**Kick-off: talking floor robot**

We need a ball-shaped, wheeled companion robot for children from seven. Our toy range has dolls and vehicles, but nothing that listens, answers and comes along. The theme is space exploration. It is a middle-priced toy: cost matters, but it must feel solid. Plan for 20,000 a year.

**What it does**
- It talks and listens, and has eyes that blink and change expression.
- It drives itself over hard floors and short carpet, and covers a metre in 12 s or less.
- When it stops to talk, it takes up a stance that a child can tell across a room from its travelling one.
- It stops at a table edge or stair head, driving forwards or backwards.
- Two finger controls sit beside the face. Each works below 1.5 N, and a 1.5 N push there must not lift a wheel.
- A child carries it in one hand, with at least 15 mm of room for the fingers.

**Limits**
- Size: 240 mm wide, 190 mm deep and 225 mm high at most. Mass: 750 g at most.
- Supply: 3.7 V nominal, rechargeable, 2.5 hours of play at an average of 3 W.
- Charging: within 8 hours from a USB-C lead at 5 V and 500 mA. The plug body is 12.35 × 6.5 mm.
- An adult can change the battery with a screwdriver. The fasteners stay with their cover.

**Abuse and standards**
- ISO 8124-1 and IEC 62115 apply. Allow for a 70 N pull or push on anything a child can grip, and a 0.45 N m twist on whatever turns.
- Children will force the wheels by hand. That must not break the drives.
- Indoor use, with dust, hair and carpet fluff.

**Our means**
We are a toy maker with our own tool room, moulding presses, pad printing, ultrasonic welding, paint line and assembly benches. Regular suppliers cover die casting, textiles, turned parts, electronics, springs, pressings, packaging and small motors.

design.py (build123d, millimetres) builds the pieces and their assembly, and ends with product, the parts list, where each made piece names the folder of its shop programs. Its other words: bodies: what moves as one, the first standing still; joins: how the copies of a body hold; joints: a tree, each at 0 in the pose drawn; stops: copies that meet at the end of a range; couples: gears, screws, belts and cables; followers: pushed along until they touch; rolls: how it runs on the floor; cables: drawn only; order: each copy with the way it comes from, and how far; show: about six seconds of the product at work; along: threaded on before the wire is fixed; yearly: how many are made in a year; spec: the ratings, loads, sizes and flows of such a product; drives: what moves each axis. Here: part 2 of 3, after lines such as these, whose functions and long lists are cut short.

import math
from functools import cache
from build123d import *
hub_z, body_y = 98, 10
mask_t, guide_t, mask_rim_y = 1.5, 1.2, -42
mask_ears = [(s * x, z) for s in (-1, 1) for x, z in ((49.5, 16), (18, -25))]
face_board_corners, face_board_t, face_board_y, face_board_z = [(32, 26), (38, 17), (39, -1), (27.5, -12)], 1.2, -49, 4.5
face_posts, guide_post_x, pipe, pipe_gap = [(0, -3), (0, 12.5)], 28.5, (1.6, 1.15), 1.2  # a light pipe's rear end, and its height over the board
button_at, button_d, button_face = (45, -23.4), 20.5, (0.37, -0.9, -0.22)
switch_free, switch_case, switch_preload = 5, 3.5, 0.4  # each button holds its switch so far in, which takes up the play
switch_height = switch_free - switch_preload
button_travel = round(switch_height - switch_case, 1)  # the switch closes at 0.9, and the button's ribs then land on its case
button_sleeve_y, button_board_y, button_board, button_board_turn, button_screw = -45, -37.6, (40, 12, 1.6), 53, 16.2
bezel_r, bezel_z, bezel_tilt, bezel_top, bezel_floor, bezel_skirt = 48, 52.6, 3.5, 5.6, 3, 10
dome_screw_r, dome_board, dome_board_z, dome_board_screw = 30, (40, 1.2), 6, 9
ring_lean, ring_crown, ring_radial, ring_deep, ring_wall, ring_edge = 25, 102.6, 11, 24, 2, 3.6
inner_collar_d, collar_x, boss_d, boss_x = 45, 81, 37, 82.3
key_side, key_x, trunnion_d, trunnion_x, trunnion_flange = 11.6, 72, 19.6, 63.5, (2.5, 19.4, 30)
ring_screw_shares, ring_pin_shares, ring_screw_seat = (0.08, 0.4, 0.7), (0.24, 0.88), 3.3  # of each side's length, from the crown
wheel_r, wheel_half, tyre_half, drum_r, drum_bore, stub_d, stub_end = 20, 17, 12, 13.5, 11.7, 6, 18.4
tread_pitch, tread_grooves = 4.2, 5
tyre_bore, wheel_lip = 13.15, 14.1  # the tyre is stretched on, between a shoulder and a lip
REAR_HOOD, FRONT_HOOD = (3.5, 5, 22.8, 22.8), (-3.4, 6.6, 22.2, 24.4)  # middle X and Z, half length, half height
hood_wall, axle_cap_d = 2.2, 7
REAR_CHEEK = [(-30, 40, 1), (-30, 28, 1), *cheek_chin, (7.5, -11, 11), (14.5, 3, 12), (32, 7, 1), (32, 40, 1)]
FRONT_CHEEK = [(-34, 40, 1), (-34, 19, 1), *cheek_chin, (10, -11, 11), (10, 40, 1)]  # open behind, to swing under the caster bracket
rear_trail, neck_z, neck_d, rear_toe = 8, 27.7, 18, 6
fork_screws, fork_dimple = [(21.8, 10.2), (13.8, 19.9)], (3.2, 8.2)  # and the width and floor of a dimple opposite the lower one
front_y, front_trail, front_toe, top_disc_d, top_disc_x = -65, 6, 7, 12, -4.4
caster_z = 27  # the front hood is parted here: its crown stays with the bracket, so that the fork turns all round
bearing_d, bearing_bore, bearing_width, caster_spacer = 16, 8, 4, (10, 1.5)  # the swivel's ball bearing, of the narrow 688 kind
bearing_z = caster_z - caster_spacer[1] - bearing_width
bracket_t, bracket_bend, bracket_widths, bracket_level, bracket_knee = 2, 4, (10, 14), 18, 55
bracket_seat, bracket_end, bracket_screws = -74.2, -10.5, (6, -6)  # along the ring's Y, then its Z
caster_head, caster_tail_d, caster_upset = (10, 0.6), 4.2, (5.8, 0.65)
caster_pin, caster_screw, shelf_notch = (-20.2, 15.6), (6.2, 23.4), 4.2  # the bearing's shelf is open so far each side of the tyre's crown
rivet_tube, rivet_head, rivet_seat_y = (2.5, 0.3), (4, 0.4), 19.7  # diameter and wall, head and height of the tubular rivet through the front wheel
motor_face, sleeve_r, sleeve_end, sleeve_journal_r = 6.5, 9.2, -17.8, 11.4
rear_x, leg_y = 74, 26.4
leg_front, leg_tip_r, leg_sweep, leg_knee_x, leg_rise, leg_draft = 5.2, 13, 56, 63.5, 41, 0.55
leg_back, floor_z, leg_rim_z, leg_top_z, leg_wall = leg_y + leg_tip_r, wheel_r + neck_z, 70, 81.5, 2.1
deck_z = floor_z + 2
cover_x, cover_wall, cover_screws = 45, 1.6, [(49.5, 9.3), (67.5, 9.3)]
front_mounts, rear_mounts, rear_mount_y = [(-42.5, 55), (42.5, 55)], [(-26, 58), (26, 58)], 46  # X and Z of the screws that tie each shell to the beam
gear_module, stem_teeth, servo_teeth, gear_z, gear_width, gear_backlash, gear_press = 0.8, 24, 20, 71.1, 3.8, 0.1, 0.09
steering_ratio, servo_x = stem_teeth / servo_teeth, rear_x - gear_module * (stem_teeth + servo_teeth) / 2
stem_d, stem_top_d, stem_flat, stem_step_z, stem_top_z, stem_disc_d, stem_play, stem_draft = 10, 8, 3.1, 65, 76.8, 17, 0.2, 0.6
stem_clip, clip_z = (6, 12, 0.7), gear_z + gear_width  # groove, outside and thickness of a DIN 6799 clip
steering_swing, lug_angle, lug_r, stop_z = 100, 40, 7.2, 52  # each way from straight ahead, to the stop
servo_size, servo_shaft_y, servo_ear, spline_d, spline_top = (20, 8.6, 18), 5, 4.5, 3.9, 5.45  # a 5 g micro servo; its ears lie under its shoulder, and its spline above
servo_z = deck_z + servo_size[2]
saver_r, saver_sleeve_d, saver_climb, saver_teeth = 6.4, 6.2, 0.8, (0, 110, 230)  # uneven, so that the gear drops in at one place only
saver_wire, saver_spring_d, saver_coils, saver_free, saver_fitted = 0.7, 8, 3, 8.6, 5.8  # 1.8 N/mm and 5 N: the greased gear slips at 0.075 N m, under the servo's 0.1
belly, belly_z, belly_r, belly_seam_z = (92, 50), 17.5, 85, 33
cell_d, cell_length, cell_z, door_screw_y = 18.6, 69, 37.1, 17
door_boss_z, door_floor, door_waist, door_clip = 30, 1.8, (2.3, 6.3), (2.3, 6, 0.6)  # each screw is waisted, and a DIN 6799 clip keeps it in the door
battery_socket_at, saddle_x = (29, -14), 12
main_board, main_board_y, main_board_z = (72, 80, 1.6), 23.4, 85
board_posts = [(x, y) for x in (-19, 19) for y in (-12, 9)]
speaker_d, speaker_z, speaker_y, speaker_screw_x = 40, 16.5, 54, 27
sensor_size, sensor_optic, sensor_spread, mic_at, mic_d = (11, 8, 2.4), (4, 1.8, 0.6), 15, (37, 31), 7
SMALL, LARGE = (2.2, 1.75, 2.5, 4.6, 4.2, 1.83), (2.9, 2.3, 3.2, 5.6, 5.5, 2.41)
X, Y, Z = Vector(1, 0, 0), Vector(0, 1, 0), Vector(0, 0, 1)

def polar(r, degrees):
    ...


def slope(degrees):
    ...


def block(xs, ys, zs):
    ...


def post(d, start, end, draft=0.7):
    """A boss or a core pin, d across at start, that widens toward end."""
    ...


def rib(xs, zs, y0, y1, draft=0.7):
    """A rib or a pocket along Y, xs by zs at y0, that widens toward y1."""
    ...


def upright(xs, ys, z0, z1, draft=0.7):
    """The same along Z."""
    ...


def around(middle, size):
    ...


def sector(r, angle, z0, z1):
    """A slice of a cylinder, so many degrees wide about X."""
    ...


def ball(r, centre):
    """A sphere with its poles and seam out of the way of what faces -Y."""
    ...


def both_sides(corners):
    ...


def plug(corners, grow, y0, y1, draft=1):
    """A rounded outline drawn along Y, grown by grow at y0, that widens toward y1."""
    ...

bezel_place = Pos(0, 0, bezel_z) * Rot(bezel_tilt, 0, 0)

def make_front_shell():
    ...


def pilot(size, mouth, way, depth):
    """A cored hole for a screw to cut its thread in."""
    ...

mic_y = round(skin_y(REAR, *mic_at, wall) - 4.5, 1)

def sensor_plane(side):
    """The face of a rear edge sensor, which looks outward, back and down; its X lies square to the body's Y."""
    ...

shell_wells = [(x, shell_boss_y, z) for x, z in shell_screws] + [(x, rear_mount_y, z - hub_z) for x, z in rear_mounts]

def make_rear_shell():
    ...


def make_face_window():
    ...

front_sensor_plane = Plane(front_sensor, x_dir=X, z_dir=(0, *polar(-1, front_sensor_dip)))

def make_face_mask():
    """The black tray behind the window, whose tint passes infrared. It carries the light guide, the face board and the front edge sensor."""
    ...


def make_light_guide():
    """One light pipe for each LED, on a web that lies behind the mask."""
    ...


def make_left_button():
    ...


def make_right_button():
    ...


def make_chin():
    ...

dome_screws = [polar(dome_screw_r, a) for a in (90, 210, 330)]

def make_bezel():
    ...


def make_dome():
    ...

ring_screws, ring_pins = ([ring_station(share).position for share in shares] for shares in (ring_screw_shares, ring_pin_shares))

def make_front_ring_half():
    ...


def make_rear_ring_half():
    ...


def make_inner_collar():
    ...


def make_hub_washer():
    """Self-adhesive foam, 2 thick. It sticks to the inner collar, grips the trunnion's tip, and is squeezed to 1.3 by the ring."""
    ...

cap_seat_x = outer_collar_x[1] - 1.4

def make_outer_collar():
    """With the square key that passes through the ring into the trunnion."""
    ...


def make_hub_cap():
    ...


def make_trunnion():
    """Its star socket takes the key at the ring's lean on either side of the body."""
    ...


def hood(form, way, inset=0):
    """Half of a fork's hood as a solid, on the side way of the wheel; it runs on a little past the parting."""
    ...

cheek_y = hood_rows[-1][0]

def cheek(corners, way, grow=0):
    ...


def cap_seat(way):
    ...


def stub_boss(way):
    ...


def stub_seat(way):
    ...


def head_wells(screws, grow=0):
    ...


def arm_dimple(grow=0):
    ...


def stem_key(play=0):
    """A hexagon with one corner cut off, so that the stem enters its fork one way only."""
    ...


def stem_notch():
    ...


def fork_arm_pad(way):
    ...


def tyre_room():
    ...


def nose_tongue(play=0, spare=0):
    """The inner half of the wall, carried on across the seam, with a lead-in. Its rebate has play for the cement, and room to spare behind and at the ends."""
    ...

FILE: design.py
def make_rear_fork_half(way):
    """way: -1 the half that holds the motor sleeve and the screws' heads, 1 the half in which the wheel's stub runs.
    They are screwed together at the tail, and cemented all along the seam, with a lap at the nose."""
    axis = Vector(rear_trail, 0, 0)
    with BuildPart() as room:
        add(hood(REAR_HOOD, way, hood_wall))
        add(post(neck_d - 3, axis + Z * 17, axis + Z * neck_z, 0))
        add(rib((-30, 30), (-30, neck_z - 2), -way * 2, way * 25, -0.7), mode=Mode.INTERSECT)
        if way > 0:
            add([stub_boss(way), *(post(SMALL[3], (x, 0, z), (x, 20, z)) for x, z in fork_screws)], mode=Mode.SUBTRACT)
        else:
            add([post(SMALL[4] + 2.3, (x, 0, z), (x, -20, z)) for x, z in fork_screws], mode=Mode.SUBTRACT)
            socket = post(2 * sleeve_r + 2.6, (0, -13.9, 0), (0, -23, 0)) - post(2 * sleeve_r - 2.6, (0, -13, 0), (0, -24, 0), -1)
            keys = [rib((s * (sleeve_r - 1.3), s * (sleeve_r + 0.5)), around(0, 2.8), -14.2, sleeve_end - 1) for s in (-1, 1)]
            add(socket - rib(around(0, 4), (0, 12), -24, -13), mode=Mode.SUBTRACT)
            add(post(2 * sleeve_r + 0.15, (0, sleeve_end, 0), (0, -13, 0), 0.5))
            add(keys, mode=Mode.SUBTRACT)
    with BuildPart() as half:
        add(hood(REAR_HOOD, way))
        add(fork_arm_pad(way))
        add(post(neck_d, axis + Z * 30, axis + Z * 19, 2))
        add(rib((-30, 30), (-30, neck_z), 0, way * 25, -0.6), mode=Mode.INTERSECT)
        add(cheek(REAR_CHEEK, way), mode=Mode.INTERSECT)
        add(room.part, mode=Mode.SUBTRACT)
        if way > 0:
            add(nose_tongue())
        else:
            add(nose_tongue(play=0.05, spare=0.5), mode=Mode.SUBTRACT)
        add([tyre_room(), stem_notch(), *cap_seat(way)], mode=Mode.SUBTRACT)
        if way > 0:
            add([*stub_seat(way), arm_dimple(), *(pilot(SMALL, (x, 0, z), Y, depth) for (x, z), depth in zip(fork_screws, (6.5, 9.5)))], mode=Mode.SUBTRACT)
        else:
            add(head_wells(fork_screws) + [post(SMALL[2], (x, 1, z), (x, -3, z), 0) for x, z in fork_screws], mode=Mode.SUBTRACT)
    return half.part


def make_motor_fork_half():
    return make_rear_fork_half(-1)


def make_bearing_fork_half():
    return make_rear_fork_half(1)


swivel_axis = Vector(-front_trail, 0, 0)


def bearing_seat():
    """A groove that holds the outer ring, between two ledges that clear the inner one."""
    return [post(bearing_d + 0.05, swivel_axis + Z * bearing_z, swivel_axis + Z * (bearing_z + bearing_width), 0), post(bearing_d - 2.6, swivel_axis + Z * wheel_r, swivel_axis + Z * (caster_z + 1), 0)]


def rivet_well(way, grow=0):
    return post(rivet_head[0] + 0.4 + grow, (0, way * (rivet_seat_y - grow / 2), 0), (0, way * (cheek_y + 1), 0))


def make_front_fork_half(way):
    """The halves close round the swivel's bearing, which a shelf and three ribs tie to the roof and the cheek.
    A rivet through the wheel, under the axle caps, ties cheek to cheek."""
    x, reach, shelf, top = -front_trail, bearing_d / 2 + 0.5, (bearing_z - 1.1, bearing_z + 0.3), bearing_z + bearing_width - 0.3
    with BuildPart() as room:
        add(hood(FRONT_HOOD, way, hood_wall))
        add(rib((-30, 30), (-30, top), -way * 2, way * 25, -0.7), mode=Mode.INTERSECT)
        add(rib(around(x, 2 * reach + 1.3), shelf, 0, way * 20, 0.5), mode=Mode.SUBTRACT)
        add([rib(around(x + k * reach, 1.3), (shelf[0] + 0.5, caster_z), 0, way * 20, 0.5) for k in (-1, 0, 1)], mode=Mode.SUBTRACT)
        add(rib((x, x + reach + 2), (wheel_r, bearing_z), way * shelf_notch, -way))
        bosses = [(3.8, caster_pin), (SMALL[3] if way > 0 else SMALL[4] + 2.2, caster_screw)]
        add([stub_boss(way), *(post(d, (u, 0, z), (u, way * 18, z)) for d, (u, z) in bosses)], mode=Mode.SUBTRACT)
    with BuildPart() as half:
        add(hood(FRONT_HOOD, way))
        add(rib((-30, 30), (-30, caster_z - 0.25), 0, way * 25, -0.6), mode=Mode.INTERSECT)
        add(cheek(FRONT_CHEEK, way), mode=Mode.INTERSECT)
        add(room.part, mode=Mode.SUBTRACT)
        add([*bearing_seat(), *cap_seat(way), *stub_seat(way), rivet_well(way)], mode=Mode.SUBTRACT)
        pin, screw = (Vector(u, 0, z) for u, z in (caster_pin, caster_screw))
        if way > 0:
            add(post(1.5, pin - Y * 2, pin + Y, 0))
            add(pilot(SMALL, screw, Y, 9), mode=Mode.SUBTRACT)
        else:
            add([post(1.6, pin + Y * 0.1, pin - Y * 2.6, 0), post(SMALL[2], screw + Y, screw - Y * 3, 0), *head_wells([caster_screw])], mode=Mode.SUBTRACT)
    return half.part


def make_left_caster_half():
    return make_front_fork_half(1)


def make_right_caster_half():
    return make_front_fork_half(-1)


top_disc_z, top_disc_hollow = caster_z + bracket_t, caster_upset[0] + 2 * (front_trail + top_disc_x) + 0.4


def bracket_bed(grow=0.05):
    with BuildPart() as bed:
        with BuildSketch(Plane.XY.offset(caster_z - 1)), Locations((15 - front_trail, 0)):
            SlotCenterToCenter(30, bracket_widths[0] + 2 * grow)
        extrude(amount=8)
    return bed.part


def make_caster_crown():
    """The top of the front hood. It lies round the end of the bracket, and carries the top disc."""
    with BuildPart() as crown_piece:
        add(hood(FRONT_HOOD, 1))
        add(block((-30, 30), (0, 30), (caster_z + 0.95, 35)), mode=Mode.INTERSECT)
        extrude(crown_piece.faces().sort_by(Axis.Z)[0], amount=0.8)
        mirror(about=Plane.XZ)
        add([bracket_bed(), block((3, 30), (-20, 20), (caster_z, 35))], mode=Mode.SUBTRACT)
        add(post(top_disc_d + 0.2, (top_disc_x, 0, top_disc_z), (top_disc_x, 0, 35), 0), mode=Mode.SUBTRACT)
    return crown_piece.part


def crowned(d, rim, top):
    """A disc with a domed top."""
    r = (d * d / 4 + (top - rim) ** 2) / (2 * (top - rim))
    return post(d, Z * 0, Z * (top + 1), 0) & ball(r, Z * (top - r))


def make_axle_cap():
    with BuildPart() as cap:
        with BuildSketch():
            Circle(1.3)
        extrude(amount=-1.6)
        chamfer(cap.edges().sort_by(Axis.Z)[0], 0.3)
        add(crowned(axle_cap_d, 0.9, 1.5))
    return cap.part


def make_top_disc():
    with BuildPart() as disc:
        add(crowned(top_disc_d, 1.35, 2.2))
        add(post(top_disc_hollow, Z * (caster_upset[1] + 0.1), Z * -1, 3), mode=Mode.SUBTRACT)  # over the rivet
    return disc.part


def tread_r(z):
    return wheel_r * math.sqrt(1 - (z / wheel_half) ** 2)


def make_tyre():
    with BuildPart() as tyre:
        with BuildSketch(Plane.XZ):
            Ellipse(wheel_r, wheel_half)
            with Locations((tyre_bore, 0)):
                Rectangle(wheel_r, 2 * tyre_half, align=(Align.MIN, Align.CENTER), mode=Mode.INTERSECT)
            with Locations(*[(tread_r(z) + 0.25, z) for z in (tread_pitch * (k - tread_grooves // 2) for k in range(tread_grooves))]):
                Circle(0.65, mode=Mode.SUBTRACT)
        revolve(axis=Axis.Z)
        with BuildSketch(Plane.XY.offset(-tyre_half)), PolarLocations(tyre_bore, 6):  # keys
            Rectangle(1.1, 2.2)
        extrude(amount=2 * tyre_half)
    return tyre.part


hub_end, bush_length, stub_bore = 14.4, 5, 3.2
barb_z, barb_width, barb_height = (1.8, 4.3), 4, 0.45  # from the drum's mouth
clutch_z, clutch_r, clutch_wall, clutch_climb, hub_gate_x = (9.4, 12.4), 10.05, 1, 0.4, 4.5
detents, detent_r, detent_d = 24, 11.4, 1.2
magnet_z, magnet_d, magnet_width = bush_length - tyre_half, (23, 19.6), 3


def wheel_end(inner_z):
    """The section of a wheel's closed end, from its shoulder to its hollow stub."""
    return [(tread_r(tyre_half), tyre_half), (tread_r(13.3), 13.3), (tread_r(hub_end), hub_end), (stub_d / 2, hub_end), (stub_d / 2, stub_end - 0.4), (stub_d / 2 - 0.4, stub_end),
            (stub_bore / 2, stub_end), (stub_bore / 2, inner_z)]


def barb_windows(reach=15):
    return [rib(around(0, barb_width + 0.15), (barb_z[0] - tyre_half - 0.02, barb_z[1] - tyre_half + 0.2), s * (drum_bore - 0.5), s * reach, 1) for s in (-1, 1)]


def barbs():
    """Two catches on a spigot that starts at Z = 0. They snap into the drum's windows, and key it."""
    (catch, tip), r = barb_z, drum_bore + 0.05 + barb_height
    with BuildPart() as pair:
        with BuildSketch(Plane.XZ):
            Polygon((drum_bore - 0.4, catch), (r, catch), (r, catch + 0.4), (drum_bore - 0.1, tip), (drum_bore - 0.4, tip), align=None)
        revolve(axis=Axis.Z)
        add(block(around(0, barb_width), (-15, 15), (0, bush_length)), mode=Mode.INTERSECT)
    return pair.part


def make_wheel_drum():
    with BuildPart() as drum:
        with BuildSketch(Plane.XZ):
            Polygon(*wheel_end(12.6), (drum_bore - 0.18, 12.6), (drum_bore + 0.05, -tyre_half + 0.4), (drum_bore + 0.3, -tyre_half), (drum_r - 0.15, -tyre_half), (drum_r + 0.1, tyre_half), align=None)
        revolve(axis=Axis.Z)
        with PolarLocations(drum_r + 0.5, 6):
            add(upright(around(0, 2.2), around(0, 2.3), tyre_half, -tyre_half - 1, 0.6), mode=Mode.SUBTRACT)
        with BuildSketch(Plane.XY.offset(clutch_z[0] + 0.2)), PolarLocations(detent_r, detents, 180 / detents):  # the clutch's detents
            Circle(detent_d / 2)
        extrude(amount=3)
        with PolarLocations(detent_r, detents, 180 / detents):  # their lead-ins
            add(Solid.make_cone(0.25, detent_d / 2, 0.7, Plane.XY.offset(clutch_z[0] - 0.5)))
        add(barb_windows(), mode=Mode.SUBTRACT)
    return drum.part


def make_wheel_bush():
    with BuildPart() as bush:
        with BuildSketch(Plane.XZ):
            Polygon((sleeve_r + 0.45, -1.4), (tread_r(13.4), -1.4), (wheel_lip, -0.5), (wheel_lip, 0), (drum_bore + 0.02, 0), (drum_bore - 0.05, bush_length - 0.4), (drum_bore - 0.35, bush_length),
                    (sleeve_r + 0.5, bush_length), (sleeve_r + 0.22, bush_length - 0.3), (sleeve_r + 0.16, -1.1), align=None)
        revolve(axis=Axis.Z)
        add(barbs())
    return bush.part


def make_wheel_disc():
    """Closes the front wheel's drum, and has its second stub."""
    with BuildPart() as disc:
        with BuildSketch(Plane.XZ):
            Polygon((wheel_lip, tyre_half), (wheel_lip, 12.5), *wheel_end(12.6)[1:], (drum_bore - 1.6, 12.6), (drum_bore - 1.5, tyre_half - bush_length), (drum_bore - 0.35, tyre_half - bush_length),
                    (drum_bore - 0.05, tyre_half - bush_length + 0.4), (drum_bore + 0.02, tyre_half), align=None)
        revolve(axis=Axis.Z)
        add(barbs().mirror(Plane.XY.offset(tyre_half / 2)))
    return disc.part


def make_motor_sleeve():
    """The wheel runs on it at both ends, by the bush and on its flange, so that the fork's socket bears no bending. Two keys take the motor's torque."""
    top = motor_face + 1.2
    with BuildPart() as sleeve:
        with BuildSketch(Plane.XZ):
            Polygon((2.1, motor_face), (2.1, top), (sleeve_journal_r - 0.5, top), (sleeve_journal_r, top - 0.5), (sleeve_journal_r, top - 2), (sleeve_r + 0.21, top - 2), (sleeve_r, sleeve_end + 0.3),
                    (sleeve_r - 0.3, sleeve_end), (sleeve_r - 1.05, sleeve_end), (sleeve_r - 1.3, motor_face), align=None)
        revolve(axis=Axis.Z)
        for s in (-1, 1):  # ribs on the motor's flats, notches for the fork's keys
            add([upright(around(x, 1), (s * 5.25, s * 7.6), -11, motor_face + 0.5, 0.5) & post(2 * sleeve_r - 1, Z * -12, Z * 8, 0) for x in (-3, 3)])
            add(block((s * 7, s * 10), around(0, 2.95), (sleeve_end - 1, -14.1)), mode=Mode.SUBTRACT)
        add(block(around(0, 4), (-10, -6), (sleeve_end - 1, -13.6)), mode=Mode.SUBTRACT)  # for the lead
        with BuildSketch(Plane.XY.offset(motor_face)), Locations((-4.5, 0), (4.5, 0)):  # N20 gearmotor: two M1.6, 9 apart
            Circle(0.9)
        extrude(amount=2, mode=Mode.SUBTRACT)
    return sleeve.part


def make_clutch_ring():
    """Its two teeth lie between the drum's detents. Past 0.09 N m they climb them, and the ring springs oval."""
    tip, ramp = detent_r - detent_d / 2 + clutch_climb, 40
    foot = 0.3 + (tip - clutch_r + 0.4) / slope(ramp)
    with BuildPart() as ring:
        with BuildSketch(Plane.XY.offset(clutch_z[0])):
            Circle(clutch_r)
            with PolarLocations(0, 2):
                Polygon((foot, clutch_r - 0.4), (0.3, tip), (-0.3, tip), (-foot, clutch_r - 0.4), align=None)
            Circle(clutch_r - clutch_wall, mode=Mode.SUBTRACT)
            with PolarLocations(8.5, 2):
                Rectangle(1.8, 2)
        extrude(amount=clutch_z[1] - clutch_z[0])
    return ring.part


def make_clutch_hub():
    """It drives the ring by its two lugs, which slide in the forked ends."""
    (low, high), reach = clutch_z, clutch_r - clutch_wall - 0.25
    with BuildPart() as hub:
        with BuildSketch(Plane.XY.offset(low)):
            Rectangle(2 * reach, 5.4)
            Circle(reach, mode=Mode.INTERSECT)
            Circle(3.4)
            with PolarLocations(reach, 2):
                Rectangle(3.2, 2.2, mode=Mode.SUBTRACT)
        extrude(amount=high - low)
        with BuildSketch(Plane.XY.offset(low)):  # a boss, and ledges that keep the ring
            Circle(2.6)
            with PolarLocations(reach - 1.15, 2):
                Rectangle(2.3, 5.4)
            Circle(reach, mode=Mode.INTERSECT)
        extrude(amount=-0.95)
        with BuildSketch(Plane.XY.offset(high)):
            Circle(1.53)  # the motor's 3 mm D-shaft
            with Locations((0, 1.53)):
                Rectangle(3, 1, mode=Mode.SUBTRACT)
        extrude(amount=-5, mode=Mode.SUBTRACT)
        add([post(2, Z * (low - 0.1), Z * (low - 1), 45), post(2.4, (hub_gate_x, 0, high - 0.5), (hub_gate_x, 0, high + 1), 10)], mode=Mode.SUBTRACT)  # the shaft's lead-in, and a dimple for the gate
    return hub.part


def gear_outline(teeth, turn=0):
    """Involute teeth, 20 degrees, thinned for backlash; the first points along X when turn is 0."""
    pitch = gear_module * teeth / 2
    base, tip, root = pitch * math.cos(math.radians(20)), pitch + gear_module, pitch - 1.25 * gear_module
    involute = lambda r: math.tan(math.acos(base / r)) - math.acos(base / r)
    half = lambda r: math.degrees((math.pi * gear_module - gear_backlash) / (4 * pitch) + involute(pitch) - involute(max(r, base)))
    edges, step = [], 360 / teeth
    for a in (turn + k * step for k in range(teeth)):
        up, down = ([polar(r, a + s * half(r)) for r in (root, base, pitch, tip)] for s in (-1, 1))
        edges += [Edge.make_line(*up[:2]), Edge.make_three_point_arc(*up[1:]), Edge.make_line(up[3], down[3]), Edge.make_three_point_arc(*down[:0:-1]),
                  Edge.make_line(down[1], down[0]), Edge.make_line(down[0], polar(root, a + step - half(root)))]
    return Face(Wire(edges))


def serration(d):
    """A micro servo's 15-tooth spline."""
    return Face(Wire.make_polygon([polar(d / 2 - 0.2 * (k % 2), 12 * k) for k in range(30)]))


def stem_section(grow=0):
    """The stem's upper end, with its flat."""
    with BuildSketch() as section:
        Circle(stem_top_d / 2 + grow)
        with Locations((0, stem_flat + grow)):
            Rectangle(stem_top_d, 3, align=(Align.CENTER, Align.MIN), mode=Mode.SUBTRACT)
    return section.sketch


stem_foot_z, stem_flange_r = floor_z - 4.4, neck_d / 2 - 1.7


def make_steering_stem():
    """The purple disc on a rear fork, with its hollow shaft and stop lug. Its two journals are greased."""
    r, top_r, disc_r, groove_r, groove_top = stem_d / 2, stem_top_d / 2, stem_disc_d / 2, stem_clip[0] / 2, clip_z + stem_clip[2] + 0.05
    step_r = r - (stem_step_z - deck_z) * slope(stem_draft)  # it tapers like its bore
    with BuildPart() as stem:
        with BuildSketch(Plane.XZ) as profile:
            Polygon((3.4, stem_foot_z), (stem_flange_r, stem_foot_z), (stem_flange_r, floor_z - 2.15), (r - 0.3, floor_z - 2.1), (r - 0.3, floor_z), (disc_r, floor_z + 0.05), (disc_r, floor_z + 1.1),
                    (lug_r + 0.1, deck_z - 0.1), (r, deck_z - 0.05), (step_r, stem_step_z - 0.4), (step_r - 0.3, stem_step_z - 0.05), (top_r, stem_step_z - 0.05), (top_r, clip_z), (groove_r, clip_z),
                    (groove_r, groove_top), (top_r, groove_top), (top_r, stem_top_z - 0.4), (top_r - 0.4, stem_top_z), (2.4, stem_top_z), (1.9, stem_top_z - 1), (2, stem_step_z),
                    (2.3, stem_step_z - 2), (2.5, stem_foot_z + 1), align=None)
            fillet(profile.vertices().sort_by_distance((r, deck_z, 0))[0], 0.9)
        revolve(axis=Axis.Z)
        with BuildSketch(Plane.XY.offset(floor_z - 2.3)):
            add(stem_key())
            Circle(r - 1, mode=Mode.SUBTRACT)
        extrude(amount=2.5)
        add(sector(lug_r, lug_angle, deck_z - 0.5, stop_z - 0.2) - post(stem_d - 2, Z * floor_z, Z * stop_z, 0))
        add(block(around(0, stem_d), (stem_flat, stem_d), (gear_z, stem_top_z + 1)), mode=Mode.SUBTRACT)
    return stem.part


stem_marks, servo_marks = [(0, -7.4), (0, 7.4)], [(5.6, 0)]


def timing_marks(marks):
    return [post(1.1, (x, y, gear_width - 0.4), (x, y, gear_width + 1), 10) for x, y in marks]


def make_stem_gear():
    """It sits on the step of the stem's flat, under the clip. With the wheel trailing, the mark on its inboard side meets the servo gear's."""
    with BuildPart() as gear:
        with BuildSketch():
            add(gear_outline(stem_teeth))
            add(stem_section(-gear_press / 2), mode=Mode.SUBTRACT)
        extrude(amount=gear_width)
        chamfer(gear.faces().sort_by(Axis.Z)[0].inner_wires()[0].edges(), 0.3)
        add(timing_marks(stem_marks), mode=Mode.SUBTRACT)
    return gear.part


def saver_ridges(reach, tip):
    """Three ridges with flanks at 45 degrees, which are 2 wide at Z = 0."""
    with BuildPart() as ridge:
        with BuildSketch(Plane.YZ.offset(saver_sleeve_d / 2 - 0.5)):
            Polygon((-1.2, -0.2), (1.2, -0.2), (1 - tip, tip), (tip - 1, tip), align=None)
        extrude(amount=reach - saver_sleeve_d / 2 + 0.5)
    return [ridge.part.rotate(Axis.Z, angle) for angle in saver_teeth]


def make_servo_gear():
    """A spring presses it onto the ridges of the saver hub. A twist on the fork lifts it off them, and spares the servo; a sweep to the stops finds them again.
    Ridges, bore and teeth, which all slide as it lifts, have silicone grease."""
    with BuildPart() as gear:
        with BuildSketch():
            add(gear_outline(servo_teeth, 180 / servo_teeth))
            Circle(saver_sleeve_d / 2 + 0.06, mode=Mode.SUBTRACT)
        extrude(amount=gear_width)
        add([*saver_ridges(saver_r + 0.1, saver_climb + 0.1), post(saver_sleeve_d, Z * 0.4, Z * -0.1, 45), *timing_marks(servo_marks)], mode=Mode.SUBTRACT)
    return gear.part


saver_z = (-1.2, gear_width + saver_fitted)  # its ends, from the gear's underside


def make_saver_hub():
    """It goes on the centred servo with its first ridge toward the stem."""
    (low, top), r, seat = saver_z, saver_sleeve_d / 2, servo_z + spline_top - gear_z
    with BuildPart() as hub:
        with BuildSketch(Plane.XZ):
            Polygon((1.1, low), (saver_r, low), (saver_r, -0.1), (r, -0.1), (r - 0.09, top - 0.4), (r - 0.5, top), (1.4, top), (1.2, top - 0.3), (1.1, seat), align=None)
        revolve(axis=Axis.Z)
        add(saver_ridges(saver_r - 0.15, saver_climb))
        with BuildSketch(Plane.XY.offset(seat)):
            add(serration(spline_d))
        extrude(amount=low - seat, mode=Mode.SUBTRACT)
        add(post(spline_d - 0.6, Z * (low + 0.6), Z * (low - 0.1), 45), mode=Mode.SUBTRACT)
    return hub.part


def make_saver_spring():
    with BuildPart() as spring:
        with BuildSketch():
            Circle(saver_spring_d / 2)
            Circle(saver_spring_d / 2 - saver_wire, mode=Mode.SUBTRACT)
        extrude(amount=saver_fitted)
    return spring.part


def leg_plan(grow, z0, z1, draft):
    """The legs seen from above, grown by grow at z0; it widens toward z1."""
    tip = rear_x + leg_tip_r / slope(leg_sweep / 2)
    corners = both_sides([(tip - (leg_back - leg_front) / slope(leg_sweep), leg_front, 5), (tip, leg_back, leg_tip_r)])
    return plug(corners, grow, -z0, -z1, draft).rotate(Axis.X, -90)


def above_legs(lift=0):
    """All that lies above the legs' underside, which rises toward each tip."""
    knee = leg_knee_x - lift * slope(leg_rise / 2)
    with BuildPart() as space:
        with BuildSketch(Plane.XZ):
            Polygon(*both_sides([(knee, floor_z + lift), (120, floor_z + lift + (120 - knee) * slope(leg_rise)), (120, 130)]), align=None)
        extrude(amount=90, both=True)
    return space.part


mount_seat_y = leg_front + 1.9


def mount_holes():
    """The front screws go in through the beam's rear wall; the rear ones bite in its bosses."""
    holes = [pilot(LARGE, (x, rear_mount_y, z), -Y, rear_mount_y - leg_back + 3) for x, z in rear_mounts]
    for x, z in front_mounts:
        holes += [post(LARGE[2], (x, leg_front - 0.5, z), (x, mount_seat_y + 1, z)), post(LARGE[4] + 0.7, (x, mount_seat_y, z), (x, leg_back + 1, z), 0.6)]
    return holes


def on_legs(shapes):
    """Shapes of the right leg, and their twins in the left one."""
    return [twin_shape for shape in shapes for twin_shape in (shape, shape.mirror(Plane.YZ))]


def make_legs():
    """The beam, open above. At each tip a ribbed tube carries the stem in two bores 19 apart, and a tooth under it stops the stem's lug."""
    axis, top, ear_z, (long, wide, _) = Vector(rear_x, leg_y, 0), gear_z - 0.1, servo_z - servo_ear, servo_size
    ends, walls = (leg_y + servo_shaft_y - long, leg_y + servo_shaft_y), (leg_front + 1, leg_back - 1)
    tube_outside = post(stem_top_d + 4.8, axis + Z * top, axis + Z * deck_z, 3)
    pocket = [upright(around(servo_x + s * (wide / 2 + 0.75), 1.2), walls, ear_z, floor_z, 0.5) for s in (-1, 1)]
    pocket += [upright(around(servo_x, wide + 1), around(y + s * 0.75, 1.2), ear_z, floor_z, 0.5) for s, y in zip((-1, 1), ends)]
    webs = [upright(around(rear_x, 1.3), walls, leg_rim_z - 1, floor_z, 0.5), upright((servo_x + wide / 2 + 0.8, rear_x), around(leg_y, 1.3), ear_z, floor_z, 0.5)]
    bosses = [post(SMALL[3], (x, y, leg_rim_z + 1), (x, y, floor_z), 0.5) for x, y in cover_screws]
    with BuildPart() as room:
        add(leg_plan(-leg_wall, deck_z - 1, leg_rim_z + 2, leg_draft))
        add(above_legs(deck_z - floor_z), mode=Mode.INTERSECT)
        add(on_legs([tube_outside, post(2 * lug_r + 4, axis + Z * (stop_z + 2), axis + Z * floor_z, 3), *pocket, *webs, *bosses]), mode=Mode.SUBTRACT)
    with BuildPart() as legs:
        add(leg_plan(0, floor_z, leg_rim_z, -leg_draft))
        add(above_legs(), mode=Mode.INTERSECT)
        add(on_legs([post(2 * lug_r + 0.6, axis + Z * stop_z, axis + Z * (leg_rim_z - 2))]))
        add(room.part, mode=Mode.SUBTRACT)
        add(on_legs([shape & block((0, 90), (0, 50), (leg_rim_z - 0.5, 75)) for shape in (tube_outside, *bosses)]))
        add(on_legs([post(2 * lug_r + 0.8, axis + Z * stop_z, axis + Z * floor_z, 1)]), mode=Mode.SUBTRACT)
        add(on_legs([sector(lug_r + 0.2, 360 - 2 * steering_swing - lug_angle, deck_z + 0.05, stop_z + 1).moved(Pos(axis) * Rot(0, 0, 90))]))
        bores = [post(stem_d + stem_play, axis + Z * deck_z, axis + Z * stem_step_z, -stem_draft), post(stem_top_d + stem_play, axis + Z * gear_z, axis + Z * floor_z, stem_draft)]
        lead_ins = [post(stem_d, axis + Z * (deck_z + 1.4), axis + Z * deck_z, 35), post(stem_top_d, axis + Z * (stem_step_z + 0.4), axis + Z * (stem_step_z - 0.1), 40)]
        add(on_legs(bores + lead_ins + [pilot(SMALL, (x, y, leg_rim_z + 1), -Z, 15 if x > leg_knee_x else 19) for x, y in cover_screws]), mode=Mode.SUBTRACT)
        add([post(LARGE[3], (x, rear_mount_y, z), (x, leg_back - 1, z)) for x, z in rear_mounts])
        add(mount_holes(), mode=Mode.SUBTRACT)
    return legs.part


cover_seat_z, cover_edge = leg_rim_z + 2.6, Plane((cover_x, 0, leg_rim_z), z_dir=(1, 0, -slope(3)))


def cover_wells(grow=0):
    return [post(SMALL[4] + 0.3 + grow, (x, y, cover_seat_z - grow / 2), (x, y, leg_top_z + 1)) for x, y in cover_screws]


def make_leg_cover(side):
    """It shuts the gears in and holds the servo down. The leads leave by its open end, inside the body."""
    roof, step = leg_top_z - cover_wall, (leg_rim_z - floor_z) * slope(leg_draft)
    with BuildPart() as cover:
        add(leg_plan(-step, leg_rim_z, leg_top_z, -0.7))
        fillet(cover.faces().sort_by(Axis.Z)[-1].edges(), 1.8)
        add(leg_plan(-step - cover_wall, leg_rim_z, roof, -0.7), mode=Mode.SUBTRACT)
        split(bisect_by=cover_edge)
        add([post(SMALL[4] + 2.5, (x, y, leg_rim_z), (x, y, roof + 0.5)) for x, y in cover_screws])
        add(upright(around(servo_x + 0.5, 6), around(leg_y - 11.5, 1.1), servo_z, roof + 0.5, 0.5))
        add(cover_wells() + [post(SMALL[2], (x, y, leg_rim_z), (x, y, leg_top_z), 0) for x, y in cover_screws], mode=Mode.SUBTRACT)
        add([post(SMALL[3] + 0.15, (x, y, leg_rim_z + 1), (x, y, leg_rim_z - 1), 5) for x, y in cover_screws], mode=Mode.SUBTRACT)
        add(post(saver_spring_d + 1.5, (servo_x, leg_y, leg_top_z + 1), (servo_x, leg_y, roof - 1), 1), mode=Mode.SUBTRACT)
        if side < 0:
            mirror(about=Plane.YZ, mode=Mode.REPLACE)
    return cover.part


def make_left_leg_cover():
    return make_leg_cover(-1)


def make_right_leg_cover():
    return make_leg_cover(1)


belly_rim = [size - 2 * (floor_z - belly_seam_z) * slope(1) for size in belly]
insert_z = door_boss_z - door_floor + door_waist[1]

def make_chassis():
    with BuildPart() as chassis:
        with BuildSketch(Plane.XY.offset(floor_z)) as outline:
            SlotOverall(*belly)
        extrude(amount=belly_seam_z - floor_z, taper=1)
        extrude(outline.sketch, amount=deck_z - floor_z, taper=1)
        with BuildSketch(Plane.XY.offset(belly_seam_z)):
            SlotOverall(belly_rim[0] - 3.4, belly_rim[1] - 3.4)
        extrude(amount=floor_z - belly_seam_z, taper=1, mode=Mode.SUBTRACT)
        add(make_legs())
        for s in (-1, 1):  # the cell's bay and the door's bosses
            add(upright(around(s * (cell_length / 2 + 1.1), 1.3), around(0, 12), cell_z + 3, deck_z - 1))
            add([upright(around(s * saddle_x, 1.3), (t * (cell_d / 2 + 0.3), t * 23.6), cell_z, deck_z - 1) for t in (-1, 1)])
            at = Vector(0, s * door_screw_y, 0)
            add(post(door_clip[1] + 3.2, at + Z * door_boss_z, at + Z * (deck_z - 1)))
            add([post(door_clip[1] + 0.6, at + Z * insert_z, at + Z * door_boss_z), post(4, at + Z * door_boss_z, at + Z * (insert_z + 4.5), 0), post(3.7, at + Z * insert_z, at + Z * floor_z, -0.6)], mode=Mode.SUBTRACT)
        for x, y in board_posts:
            add(post(5.6, (x, y, main_board_z), (x, y, deck_z - 1)))
            add([pilot(SMALL, (x, y, main_board_z), -Z, 7), post(3, (x, y, main_board_z - 8.2), (x, y, floor_z - 0.5))], mode=Mode.SUBTRACT)
        with Locations((*battery_socket_at, deck_z)):
            Box(8, 5, 6, mode=Mode.SUBTRACT)
    return chassis.part


def dish(inset=0):
    with BuildPart() as bowl:
        with BuildSketch(Plane.XY.offset(belly_seam_z)):
            SlotOverall(belly_rim[0] - 2 * inset, belly_rim[1] - 2 * inset)
        extrude(amount=-20, taper=1.5)
        add(ball(belly_r - inset, (0, 0, belly_z + belly_r)), mode=Mode.INTERSECT)
    return bowl.part


def door_wells(grow=0):
    return [post(6.2 + 2 * grow, (0, s * door_screw_y, door_boss_z - door_floor + grow), (0, s * door_screw_y, belly_z - 1), 1) for s in (-1, 1)]


def make_battery_door():
    with BuildPart() as inside:  # saddles for the cell, and the screws' wells
        add([upright(around(s * saddle_x, 1.3), around(0, belly_rim[1] - short), belly_seam_z + high, belly_z) for s in (-1, 1) for short, high in ((2.6, 0), (3.9, 2))])
        add(post(cell_d, (-40, 0, cell_z), (40, 0, cell_z), 0), mode=Mode.SUBTRACT)
        add([post(9, (0, s * door_screw_y, door_boss_z), (0, s * door_screw_y, belly_z), 1) for s in (-1, 1)])
        add(ball(belly_r - 1, (0, 0, belly_z + belly_r)), mode=Mode.INTERSECT)
    with BuildPart() as door:
        add(dish())
        fillet(door.faces().filter_by(GeomType.SPHERE).edges(), 1.5)
        add(dish(1.8), mode=Mode.SUBTRACT)
        add(inside.part)
        add(door_wells() + [post(3.4, (0, s * door_screw_y, belly_z), (0, s * door_screw_y, belly_seam_z), 0) for s in (-1, 1)], mode=Mode.SUBTRACT)
    return door.part


def make_speaker_clamp():
    with BuildPart() as clamp:
        with BuildSketch():
            SlotCenterToCenter(2 * speaker_screw_x, 11)
        extrude(amount=4, taper=1)
        with BuildSketch(Plane.XY.offset(4)):
            SlotCenterToCenter(2 * speaker_screw_x, 8)
        extrude(amount=-2.4, taper=1, mode=Mode.SUBTRACT)
        with Locations((-speaker_screw_x, 0), (speaker_screw_x, 0)):
            Hole(SMALL[2] / 2)
    return clamp.part


def make_speaker_gasket():
    with BuildPart() as gasket:
        with BuildSketch():
            Circle(speaker_d / 2)
            Circle(speaker_d / 2 - 3.2, mode=Mode.SUBTRACT)
        extrude(amount=1.5)
    return gasket.part


cell_pad = (34, 10, 2)


def make_cell_pad():
    with BuildPart() as pad:
        with BuildSketch():
            RectangleRounded(*cell_pad[:2], 2)
        extrude(amount=cell_pad[2])
    return pad.part


# The caster bracket runs level from its pivot, drops at a knee, and then runs square to the ring, in a notch under it.
pivot_y = front_y - front_trail
knee_v, knee_w = (Vector(pivot_y + bracket_level, wheel_r + caster_z - hub_z).dot(Vector(*polar(1, angle))) for angle in (90 - ring_lean, 180 - ring_lean))  # along the ring's Y and Z
bracket_drop = (knee_v - bracket_seat + bracket_t) / math.sin(math.radians(bracket_knee - ring_lean))
heel_w = knee_w - polar(bracket_drop, bracket_knee - ring_lean)[0]
bracket_flare = (4, 9)  # from the knee, where it widens


def make_caster_bracket():
    t, r, (narrow, wide) = bracket_t, bracket_bend, bracket_widths
    knee, drop, down, up = Vector(bracket_level, 0), Vector(*polar(1, -bracket_knee)), Vector(*polar(1, -ring_lean)), Vector(*polar(1, 90 - ring_lean))
    heel = knee + drop * bracket_drop
    end = heel + down * (heel_w - bracket_end)
    side = [(Vector(-narrow, 0), 0), (knee, r), (heel, r + t), (end, 0), (end + up * t, 0), (heel + (up + down * slope((bracket_knee - ring_lean) / 2)) * t, r),
            (knee + Vector(t * slope(bracket_knee / 2), t), r + t), (Vector(-narrow, t), 0)]
    with BuildPart() as bracket:
        with BuildSketch(Plane.XZ) as profile:
            Polygon(*[(p.X, p.Y) for p, _ in side], align=None)
            for p, radius in side:
                if radius:
                    fillet(profile.vertices().sort_by_distance(p)[0], radius)
        extrude(amount=wide / 2, both=True)
        with BuildSketch(Plane((knee.X, 0, 0), x_dir=(drop.X, 0, drop.Y), z_dir=(-drop.Y, 0, drop.X))):
            Polygon((-30, narrow / 2), (bracket_flare[0], narrow / 2), (bracket_flare[1], wide / 2), (bracket_flare[1], wide), (-30, wide), align=None)
            mirror(about=Plane.XZ)
        extrude(amount=20, both=True, mode=Mode.SUBTRACT)
        with BuildSketch(Plane.XY):
            Rectangle(2 * narrow, 20, align=(Align.MAX, Align.CENTER))
            Circle(narrow / 2, mode=Mode.SUBTRACT)
            Circle(caster_tail_d / 2 + 0.05)
        extrude(amount=t, mode=Mode.SUBTRACT)
        with BuildSketch(Plane((heel.X, 0, heel.Y), x_dir=(down.X, 0, down.Y), z_dir=(up.X, 0, up.Y))), Locations(*[(heel_w - w, 0) for w in bracket_screws]):
            Circle(LARGE[2] / 2)
        extrude(amount=t, mode=Mode.SUBTRACT)
    return bracket.part


def caster_stem_profile(tail):
    r, head, long = bearing_bore / 2 - 0.02, caster_head[0] / 2, caster_z - bearing_z
    top = long + caster_head[1]
    return [(0, top), (head - 0.3, top), (head, top - 0.3), (head, long), (r, long), (r, 0.3), (r - 0.3, 0), (caster_tail_d / 2, 0), *tail]


def make_caster_stem():
    """A shoulder rivet, as set in the bracket; it clamps the bearing's inner ring against a spacer."""
    with BuildPart() as stem:
        with BuildSketch(Plane.XZ):
            Polygon(*caster_stem_profile([(caster_tail_d / 2, -bracket_t), (caster_upset[0] / 2, -bracket_t), (caster_upset[0] / 2, -bracket_t - caster_upset[1]), (0, -bracket_t - caster_upset[1])]), align=None)
        revolve(axis=Axis.Z)
    return stem.part


# Circuit boards, bare: outline corners, thickness, screw holes
def corners_of(long, wide, cut=0):
    x, y = long / 2, wide / 2
    return [(-x, -y), (x, -y), *([(x, y - cut), (x - cut, y), (cut - x, y), (-x, y - cut)] if cut else [(x, y), (-x, y)])]


main_outline, main_holes = corners_of(*main_board[:2], 9), [(x, y - main_board_y) for x, y in board_posts]
face_outline, face_holes = [(x, z - face_board_z) for x, z in both_sides(face_board_corners)[::-1]], [(x, z - face_board_z) for x, z in face_posts]
button_outline = [(s * x, s * y) for s in (-1, 1) for x, y in ((button_board[0] / 2 - 3, -button_board[1] / 2), (button_board[0] / 2, 3 - button_board[1] / 2), (button_board[0] / 2, button_board[1] / 2 - 3), (button_board[0] / 2 - 3, button_board[1] / 2))]
button_holes = [(-button_screw, 0), (button_screw, 0)]
dome_outline, dome_holes = [polar(dome_board[0] / 2 / math.cos(math.pi / 8), 22.5 + 45 * k) for k in range(8)], [(-dome_board_screw, 0), (dome_board_screw, 0)]
board_hole_d = 2.5


def bare_board(outline, thickness, holes):
    with BuildPart() as board:
        with BuildSketch():
            Polygon(*outline, align=None)
            with Locations(*holes):
                Circle(board_hole_d / 2, mode=Mode.SUBTRACT)
        extrude(amount=thickness)
    return board.part


def make_main_board():
    return bare_board(main_outline, main_board[2], main_holes)


def make_face_board():
    return bare_board(face_outline, face_board_t, face_holes)


def make_button_board():
    return bare_board(button_outline, button_board[2], button_holes)


def make_dome_board():
    return bare_board(dome_outline, dome_board[1], dome_holes)


# Bought parts
def pan_screw(d, length, head, high, point):
    with BuildPart() as screw:
        with BuildSketch(Plane.XZ):
            Polygon((0, high), (head * 0.32, high), (head / 2, high * 0.52), (head / 2, 0), (d / 2, 0), (d / 2, point - length), (d * (0.1 if point > 1 else 0.38), -length), (0, -length), align=None)
        revolve(axis=Axis.Z)
        with BuildSketch(Plane.XY.offset(high)):
            Rectangle(head * 0.55, head * 0.13)
            Rectangle(head * 0.13, head * 0.55)
        extrude(amount=-high * 0.55, mode=Mode.SUBTRACT)
    return screw.part


def tapping_screw(size, length):
    return pan_screw(size[0], length, size[4], size[5], 0.8 * size[0])


def flanged(screw, d, thick):
    """The same screw with a washer formed under its head."""
    return screw.moved(Pos(0, 0, thick)) + post(d, Z * 0, Z * thick, 0)


def make_door_screw():
    with BuildPart() as screw:
        add(pan_screw(3, 10, 5.6, 2.4, 0.36))
        add(tube(4, door_waist[0], -door_waist[1], 0), mode=Mode.SUBTRACT)
    return screw.part


def e_clip(groove, outside, thick):
    with BuildPart() as clip:
        with BuildSketch():
            Circle(outside / 2)
            Circle(groove / 2, mode=Mode.SUBTRACT)
            Rectangle(outside, 0.86 * groove, align=(Align.MIN, Align.CENTER), mode=Mode.SUBTRACT)
        extrude(amount=thick)
    return clip.part


def bearing_ring(inner):
    """The inner ring with its balls, or the outer one with its shields."""
    play = 0 if inner else 0.02
    with BuildPart() as track:
        add([tube(caster_spacer[0] + 0.2 + 2 * play, 0, 0, bearing_width), tube(bearing_d - 2 + 2 * play, 0, 1 - play, bearing_width - 1 + play)])
    with BuildPart() as ring:
        add(tube(bearing_d, bearing_bore, 0, bearing_width))
        add(track.part, mode=Mode.INTERSECT if inner else Mode.SUBTRACT)
    return ring.part


def make_axle_rivet():
    """As set: its tail is rolled over like its head, against a stop that leaves the wheel its end play."""
    (d, thick), (head, high) = rivet_tube, rivet_head
    with BuildPart() as rivet:
        with BuildSketch(Plane.XZ):
            Polygon((d / 2 - thick, 0), (d / 2, 0), (d / 2, rivet_seat_y), (head / 2, rivet_seat_y), (head / 2, rivet_seat_y + high), (d / 2 - thick, rivet_seat_y + high), align=None)
        revolve(axis=Axis.Z)
        mirror(about=Plane.XY)
    return rivet.part


def tube(outside, bore, z0, z1):
    with BuildPart() as part:
        with BuildSketch(Plane.XY.offset(z0)):
            Circle(outside / 2)
            if bore:
                Circle(bore / 2, mode=Mode.SUBTRACT)
        extrude(amount=z1 - z0)
    return part.part


def make_gearmotor():
    with BuildPart() as motor:
        with BuildSketch():
            Rectangle(12, 10)
        extrude(amount=-9)
        with BuildSketch(Plane.XY.offset(-9)):
            Circle(6)
            Rectangle(12, 10, mode=Mode.INTERSECT)
        extrude(amount=-15)
        with Locations((-4.5, 0), (4.5, 0)):
            Hole(0.8, 2.2)
        add(post(4, Z * -1, Z * 0.7, 0))
        add(post(3.04, Z * -3, Z, 0), mode=Mode.SUBTRACT)
    return motor.part


def make_motor_shaft():
    with BuildPart() as shaft:
        add(post(3, Z * -3, Z * 10, 0))
        chamfer(shaft.edges().sort_by(Axis.Z)[-1], 0.3)
        add(block((-2, 2), (1, 2), (1.95, 11)), mode=Mode.SUBTRACT)
    return shaft.part


def make_servo():
    """Shaft up, with the shoulder of its case at Z = 0."""
    long, wide, high = servo_size
    with BuildPart() as servo:
        add(block(around(0, wide), (servo_shaft_y - long, servo_shaft_y), (-high, 0)))
        add(block(around(0, wide), (servo_shaft_y - long - 3.5, servo_shaft_y + 3.5), (-servo_ear, 1 - servo_ear)))
        add(post(7.6, Z * -1, Z * 2, 0))
        add([post(3.24, Z * -2, Z * 3, 0), post(6.04, Z * -2, Z * -1, 0)], mode=Mode.SUBTRACT)
    return servo.part


def make_servo_spline():
    with BuildPart() as spline:
        with BuildSketch(Plane.XY.offset(spline_top)):
            add(serration(spline_d))
        extrude(amount=-3.4)
        add([post(3.2, Z * -2, Z * 3, 0), post(6, Z * -2, Z * -1, 0)])
        add(post(2, Z * (spline_top - 5), Z * spline_top, 0), mode=Mode.SUBTRACT)
    return spline.part


def make_switch():
    with BuildPart() as switch:
        Box(6, 6, switch_case, align=(Align.CENTER, Align.CENTER, Align.MIN))
        add(post(3.6, Z * (1.8 - button_travel), Z * 4, 0), mode=Mode.SUBTRACT)
        add(post(4.6, Z * (1.8 - button_travel), Z * (2.3 + switch_preload), 0), mode=Mode.SUBTRACT)
    return switch.part


def make_switch_plunger():
    with BuildPart() as plunger:
        add([post(3.5, Z * 1.8, Z * switch_height, 0), post(4.5, Z * 1.8, Z * 2.3, 0)])
    return plunger.part


def make_speaker():
    with BuildPart() as speaker:
        with BuildSketch(Plane.XZ):
            Polygon((0, 1.2), (6, 2), (speaker_d / 2 - 3.4, 0.6), (speaker_d / 2 - 3.4, 0), (speaker_d / 2, 0), (speaker_d / 2, 2.4), (10, 4.2), (9, 7), (0, 7), align=None)
        revolve(axis=Axis.Z)
    return speaker.part


def make_edge_sensor():
    with BuildPart() as sensor:
        Box(*sensor_size, align=(Align.CENTER, Align.CENTER, Align.MAX))
        Box(*sensor_optic, align=(Align.CENTER, Align.CENTER, Align.MIN))
    return sensor.part


def make_battery_socket():
    with BuildPart() as socket:
        add([block(around(0, 7.8), around(0, 4.8), (-8, -0.3)), block(around(0, 5.6), around(0, 4.8), (-1, 6)), block(around(0, 10), around(0, 6.4), (-3, -2))])
        with BuildSketch(Plane.XZ):  # the latching ears
            Polygon((2.7, 6), (2.7, 5), (3.2, 4.4), (3.9, 0.05), (4.5, 0.05), (3.5, 6), align=None)
            mirror(about=Plane.YZ)
        extrude(amount=1.5, both=True)
    return socket.part


def make_hall_sensor():
    with BuildPart() as sensor:
        Box(4.1, 2.6, 3, align=(Align.CENTER, Align.MIN, Align.CENTER))
    return sensor.part


# Where things stand
SIDES = (-1, 1)  # left and right as one faces the robot
body_place, hub_place, chassis_place = Pos(0, body_y, hub_z), Pos(0, 0, hub_z), Pos(0, body_y, 0)
ring_place, dome_place = hub_place * Rot(90 - ring_lean, 0, 0), body_place * bezel_place
hub_turn = {-1: Rot(0, 180, 0), 1: Rot(0, 0, 0)}
straight = 90 + rear_toe  # from the wheels turned outboard to trailing straight behind
stem_place = {s: chassis_place * Pos(s * rear_x, leg_y, 0) * Rot(0, 0, -90 - s * straight) for s in SIDES}
servo_place = {s: chassis_place * Pos(s * servo_x, leg_y, 0) for s in SIDES}
saver_place = {s: servo_place[s] * Rot(0, 0, 90 - s * 90 + s * straight * steering_ratio) for s in SIDES}
fork_place = {s: stem_place[s] * Pos(-rear_trail, 0, wheel_r) for s in SIDES}
bracket_place = Pos(0, pivot_y, wheel_r + caster_z) * Rot(0, 0, 90)
crown_place = bracket_place * Pos(front_trail, 0, -caster_z)
fork_place[0] = Pos(0, pivot_y, wheel_r) * Rot(0, 0, 90 + front_toe) * Pos(front_trail, 0, 0)
FRONTWARD, REARWARD, DOWNWARD, OUTWARD = Rot(90, 0, 0), Rot(-90, 0, 0), Rot(180, 0, 0), Rot(0, 90, 0)  # where a piece's own Z points
wheel_place = {s: place * REARWARD for s, place in fork_place.items()}
main_place = chassis_place * Pos(0, main_board_y, main_board_z)
face_place = body_place * Pos(0, face_board_y + face_board_t, face_board_z) * FRONTWARD
button_board_place = {s: body_place * Pos(s * button_at[0], button_board_y + button_board[2], button_at[1]) * FRONTWARD * Rot(0, 0, 90 + s * (button_board_turn - 90)) for s in SIDES}
sensor_place = {-1: body_place * Location(sensor_plane(-1)), 1: body_place * Location(sensor_plane(1)), 0: body_place * Location(front_sensor_plane)}
mic_place = {s: body_place * Pos(s * mic_at[0], mic_y, mic_at[1]) * FRONTWARD for s in SIDES}
speaker_place = body_place * Pos(0, speaker_y, speaker_z) * FRONTWARD

if __name__ == "__main__":
    short_screw, ring_screw, screw, long_screw = tapping_screw(SMALL, 6.5), tapping_screw(SMALL, 9.5), tapping_screw(LARGE, 9.5), tapping_screw(LARGE, 25)
    hub_screw, saver_screw = flanged(tapping_screw(LARGE, 10.3), 7, 0.8), flanged(pan_screw(2, 12.8, 4, 1.6, 0.24), saver_spring_d, 0.8)
    motor_screw, door_screw, insert, small_clip, clip = pan_screw(1.6, 3, 3.2, 1.3, 0.19), make_door_screw(), tube(4, 3, -4, 0), e_clip(*door_clip), e_clip(*stem_clip)
    inner_collar, hub_washer, outer_collar, hub_cap, trunnion = make_inner_collar(), make_hub_washer(), make_outer_collar(), make_hub_cap(), make_trunnion()
    stem, stem_gear, servo_gear, saver_hub, servo, spline = make_steering_stem(), make_stem_gear(), make_servo_gear(), make_saver_hub(), make_servo(), make_servo_spline()
    saver_spring = make_saver_spring()
    motor_half, bearing_half, axle_cap, tyre, drum, bush = make_motor_fork_half(), make_bearing_fork_half(), make_axle_cap(), make_tyre(), make_wheel_drum(), make_wheel_bush()
    sleeve, clutch_ring, clutch_hub, gearmotor, motor_shaft, hall_sensor = make_motor_sleeve(), make_clutch_ring(), make_clutch_hub(), make_gearmotor(), make_motor_shaft(), make_hall_sensor()
    magnet, mic, sensor = tube(*magnet_d, 0, magnet_width), tube(mic_d + 0.4, 0, 0, 4), make_edge_sensor()
    button_pcb, switch, plunger = make_button_board(), make_switch(), make_switch_plunger()
    assembly = Compound(children=[
        body_place * make_rear_shell(),  # Rear shell-1
        body_place * make_front_shell(),  # Front shell-1
        body_place * make_face_window(),  # Face window-1
        body_place * make_face_mask(),  # Face mask-1
        body_place * make_light_guide(),  # Light guide-1
        face_place * make_face_board(),  # Face board-1
        body_place * make_chin(),  # Chin-1
        body_place * make_left_button(),  # Left button-1
        body_place * make_right_button(),  # Right button-1
        *[button_board_place[s] * button_pcb for s in SIDES],  # Button board
        *[button_board_place[s] * Pos(0, 0, button_board[2]) * switch for s in SIDES],  # Tactile switch
        *[button_board_place[s] * Pos(0, 0, button_board[2]) * plunger for s in SIDES],  # Switch plunger
        dome_place * make_bezel(),  # Dome bezel-1
        dome_place * make_dome(),  # Dome-1
        dome_place * Pos(0, 0, dome_board_z) * make_dome_board(),  # Dome board-1
        ring_place * make_front_ring_half(),  # Front ring half-1
        ring_place * make_rear_ring_half(),  # Rear ring half-1
        *[hub_place * hub_turn[s] * trunnion for s in SIDES],  # Trunnion
        *[hub_place * hub_turn[s] * inner_collar for s in SIDES],  # Inner collar
        *[hub_place * hub_turn[s] * Pos(collar_x - 0.35, 0, 0) * OUTWARD * hub_washer for s in SIDES],  # Hub washer
        *[ring_place * hub_turn[s] * outer_collar for s in SIDES],  # Outer collar
        *[ring_place * hub_turn[s] * Pos(cap_seat_x, 0, 0) * OUTWARD * hub_cap for s in SIDES],  # Hub cap
        chassis_place * make_chassis(),  # Chassis-1
        chassis_place * make_battery_door(),  # Battery door-1
        chassis_place * Pos(-cell_length / 2, 0, cell_z) * OUTWARD * tube(cell_d, 0, 0, cell_length),  # Battery-1
        chassis_place * Pos(0, 0, floor_z - cell_pad[2]) * make_cell_pad(),  # Cell pad-1
        chassis_place * Pos(*battery_socket_at, deck_z) * make_battery_socket(),  # Battery socket-1
        main_place * make_main_board(),  # Main board-1
        speaker_place * Pos(0, 0, -0.5) * make_speaker_gasket(),  # Speaker gasket-1
        speaker_place * Pos(0, 0, 1) * make_speaker(),  # Speaker-1
        speaker_place * Pos(0, 0, 8) * make_speaker_clamp(),  # Speaker clamp-1
        *[mic_place[s] * mic for s in SIDES],  # Microphone
        *[sensor_place[s] * sensor for s in (*SIDES, 0)],  # Edge sensor
        chassis_place * make_left_leg_cover(),  # Left leg cover-1
        chassis_place * make_right_leg_cover(),  # Right leg cover-1
        *[servo_place[s] * Pos(0, 0, servo_z) * servo for s in SIDES],  # Steering servo
        *[saver_place[s] * Pos(0, 0, servo_z) * spline for s in SIDES],  # Servo spline
        *[saver_place[s] * Pos(0, 0, gear_z) * saver_hub for s in SIDES],  # Saver hub
        *[saver_place[s] * Pos(0, 0, gear_z) * servo_gear for s in SIDES],  # Servo gear
        *[saver_place[s] * Pos(0, 0, gear_z + gear_width) * saver_spring for s in SIDES],  # Saver spring
        *[stem_place[s] * stem for s in SIDES],  # Steering stem
        *[stem_place[s] * Pos(0, 0, gear_z) * stem_gear for s in SIDES],  # Stem gear
        *[stem_place[s] * Pos(0, 0, clip_z) * Rot(0, 0, 90) * clip for s in SIDES],  # Stem clip
        *[fork_place[s] * motor_half for s in SIDES],  # Motor fork half
        *[fork_place[s] * bearing_half for s in SIDES],  # Bearing fork half
        *[wheel_place[s] * sleeve for s in SIDES],  # Motor sleeve
        *[wheel_place[s] * Pos(0, 0, motor_face) * gearmotor for s in SIDES],  # Gearmotor
        *[wheel_place[s] * Pos(0, 0, motor_face) * motor_shaft for s in SIDES],  # Motor shaft
        *[wheel_place[s] * Rot(0, 0, 180) * Pos(0, 5, magnet_z + magnet_width / 2) * hall_sensor for s in SIDES],  # Encoder sensor
        *[wheel_place[s] * Pos(0, 0, magnet_z) * magnet for s in SIDES],  # Encoder magnet
        *[wheel_place[s] * clutch_ring for s in SIDES],  # Clutch ring
        *[wheel_place[s] * clutch_hub for s in SIDES],  # Clutch hub
        *[wheel_place[s] * Pos(0, 0, -tyre_half) * bush for s in SIDES],  # Wheel bush
        *[wheel_place[s] * drum for s in (*SIDES, 0)],  # Wheel drum
        *[wheel_place[s] * tyre for s in (*SIDES, 0)],  # Tyre
        wheel_place[0] * DOWNWARD * make_wheel_disc(),  # Wheel disc-1
        fork_place[0] * make_left_caster_half(),  # Left caster half-1
        fork_place[0] * make_right_caster_half(),  # Right caster half-1
        wheel_place[0] * make_axle_rivet(),  # Axle rivet-1
        crown_place * make_caster_crown(),  # Caster crown-1
        crown_place * Pos(top_disc_x, 0, top_disc_z) * make_top_disc(),  # Top disc-1
        bracket_place * make_caster_bracket(),  # Caster bracket-1
        bracket_place * DOWNWARD * make_caster_stem(),  # Caster stem-1
        bracket_place * tube(caster_spacer[0], bearing_bore, -caster_spacer[1], 0),  # Caster spacer-1
        bracket_place * Pos(0, 0, bearing_z - caster_z) * bearing_ring(inner=True),  # Bearing inner ring-1
        bracket_place * Pos(0, 0, bearing_z - caster_z) * bearing_ring(inner=False),  # Bearing outer ring-1
        *[fork_place[s] * turn * Pos(0, 0, cheek_y - 0.7) * axle_cap for s in (*SIDES, 0) for turn in (FRONTWARD, REARWARD)],  # Axle cap
        *[body_place * Pos(x, y + 1.8, z) * REARWARD * screw for x, y, z in shell_wells],  # Shell screw
        *[hub_place * hub_turn[s] * Pos(key_x + 2, 0, 0) * OUTWARD * hub_screw for s in SIDES],  # Hub screw
        *[ring_place * Pos(s * p.X, p.Y, -ring_screw_seat) * DOWNWARD * ring_screw for s in SIDES for p in ring_screws],  # Ring screw
        *[chassis_place * Pos(x, mount_seat_y, z) * REARWARD * long_screw for x, z in front_mounts],  # Chassis screw
        *[chassis_place * Pos(s * x, y, cover_seat_z) * short_screw for s in SIDES for x, y in cover_screws],  # Cover screw
        *[saver_place[s] * Pos(0, 0, gear_z + saver_z[1]) * saver_screw for s in SIDES],  # Saver screw, thread lock
        fork_place[0] * Pos(caster_screw[0], -2, caster_screw[1]) * FRONTWARD * short_screw,  # Caster screw-1
        *[fork_place[s] * Pos(x, -2, z) * FRONTWARD * short_screw for s in SIDES for x, z in fork_screws],  # Fork screw
        *[wheel_place[s] * Pos(x, 0, motor_face + 1.2) * motor_screw for s in SIDES for x in (-4.5, 4.5)],  # Motor screw, thread lock
        *[ring_place * Pos(0, bracket_seat - bracket_t, w) * FRONTWARD * screw for w in bracket_screws],  # Bracket screw
        *[main_place * Pos(x, y, main_board[2]) * short_screw for x, y in main_holes],  # Main board screw
        *[face_place * Pos(x, y, 0) * DOWNWARD * short_screw for x, y in face_holes],  # Face board screw
        *[button_board_place[s] * Pos(x, y, 0) * DOWNWARD * short_screw for s in SIDES for x, y in button_holes],  # Button board screw
        *[dome_place * Pos(x, y, dome_board_z + dome_board[1]) * short_screw for x, y in dome_holes],  # Dome board screw
        *[dome_place * Pos(x, y, bezel_floor - 1.8) * DOWNWARD * short_screw for x, y in dome_screws],  # Dome screw
        *[body_place * Pos(x, mask_rim_y, z) * REARWARD * short_screw for x, z in mask_ears],  # Mask screw
        *[speaker_place * Pos(s * speaker_screw_x, 0, 9.6) * short_screw for s in SIDES],  # Speaker screw
        *[chassis_place * Pos(0, s * door_screw_y, insert_z) * DOWNWARD * insert for s in SIDES],  # Door insert
        *[chassis_place * Pos(0, s * door_screw_y, door_boss_z - door_floor) * DOWNWARD * door_screw for s in SIDES],  # Door screw
        *[chassis_place * Pos(0, s * door_screw_y, door_boss_z) * Rot(0, 0, s * 90) * small_clip for s in SIDES],  # Door clip
    ])


def spot(place, *point):
    return [round(v, 3) for v in (place * Pos(*point)).position]


def way(place, *direction):
    return [round(v, 5) for v in (place * Pos(*direction)).position - place.position]


def made(name, material, finish, **more):
    return {name: {"folder": name.lower().replace(" ", "_"), "material": material, "finish": finish, **more}}


def bought(name, finish, material, grams, **more):
    return {"bought": name, "finish": finish, "material": material, "grams": grams, **more}


def thread(male, d, pitch, start, end, x=0):
    return {"male": male, "d": d, "pitch": pitch, "from": [x, 0, start], "to": [x, 0, end]}


def copies(name, *numbers):
    return [f"{name}-{n}" for n in numbers]


def put(names, come_from=None, travel=30, **more):
    return {"put": names if isinstance(names, list) else [names], **({"from": list(come_from), "travel": travel} if come_from else {}), **more}


WHITE, BLUE, PURPLE, YELLOW, GREY, BLACK = "#ece8e3 plastic", "#2a6cb8 plastic", "#9d8fd0 plastic", "#f6cb2e plastic", "#75757b plastic", "#0d0e16 plastic"
GEARMOTOR, SERVO = "N20 DC gear motor 6 V 298:1, 50 rpm, 0.025 N m, with suppression capacitor", "micro servo 5 g, 6 V, 270 degrees, with potentiometer, 0.1 N m stall"
SWITCH = "long-travel tactile switch 6 x 6 x 5, stroke 1.3, 1 N, with its own return spring"
BEARING = "shielded ball bearing 8 x 16 x 4, greased"
MOTOR_SCREW, SAVER_SCREW = "Motor screw, thread lock", "Saver screw, thread lock"
NAMES = {-1: ("left", 1), 1: ("right", 2)}
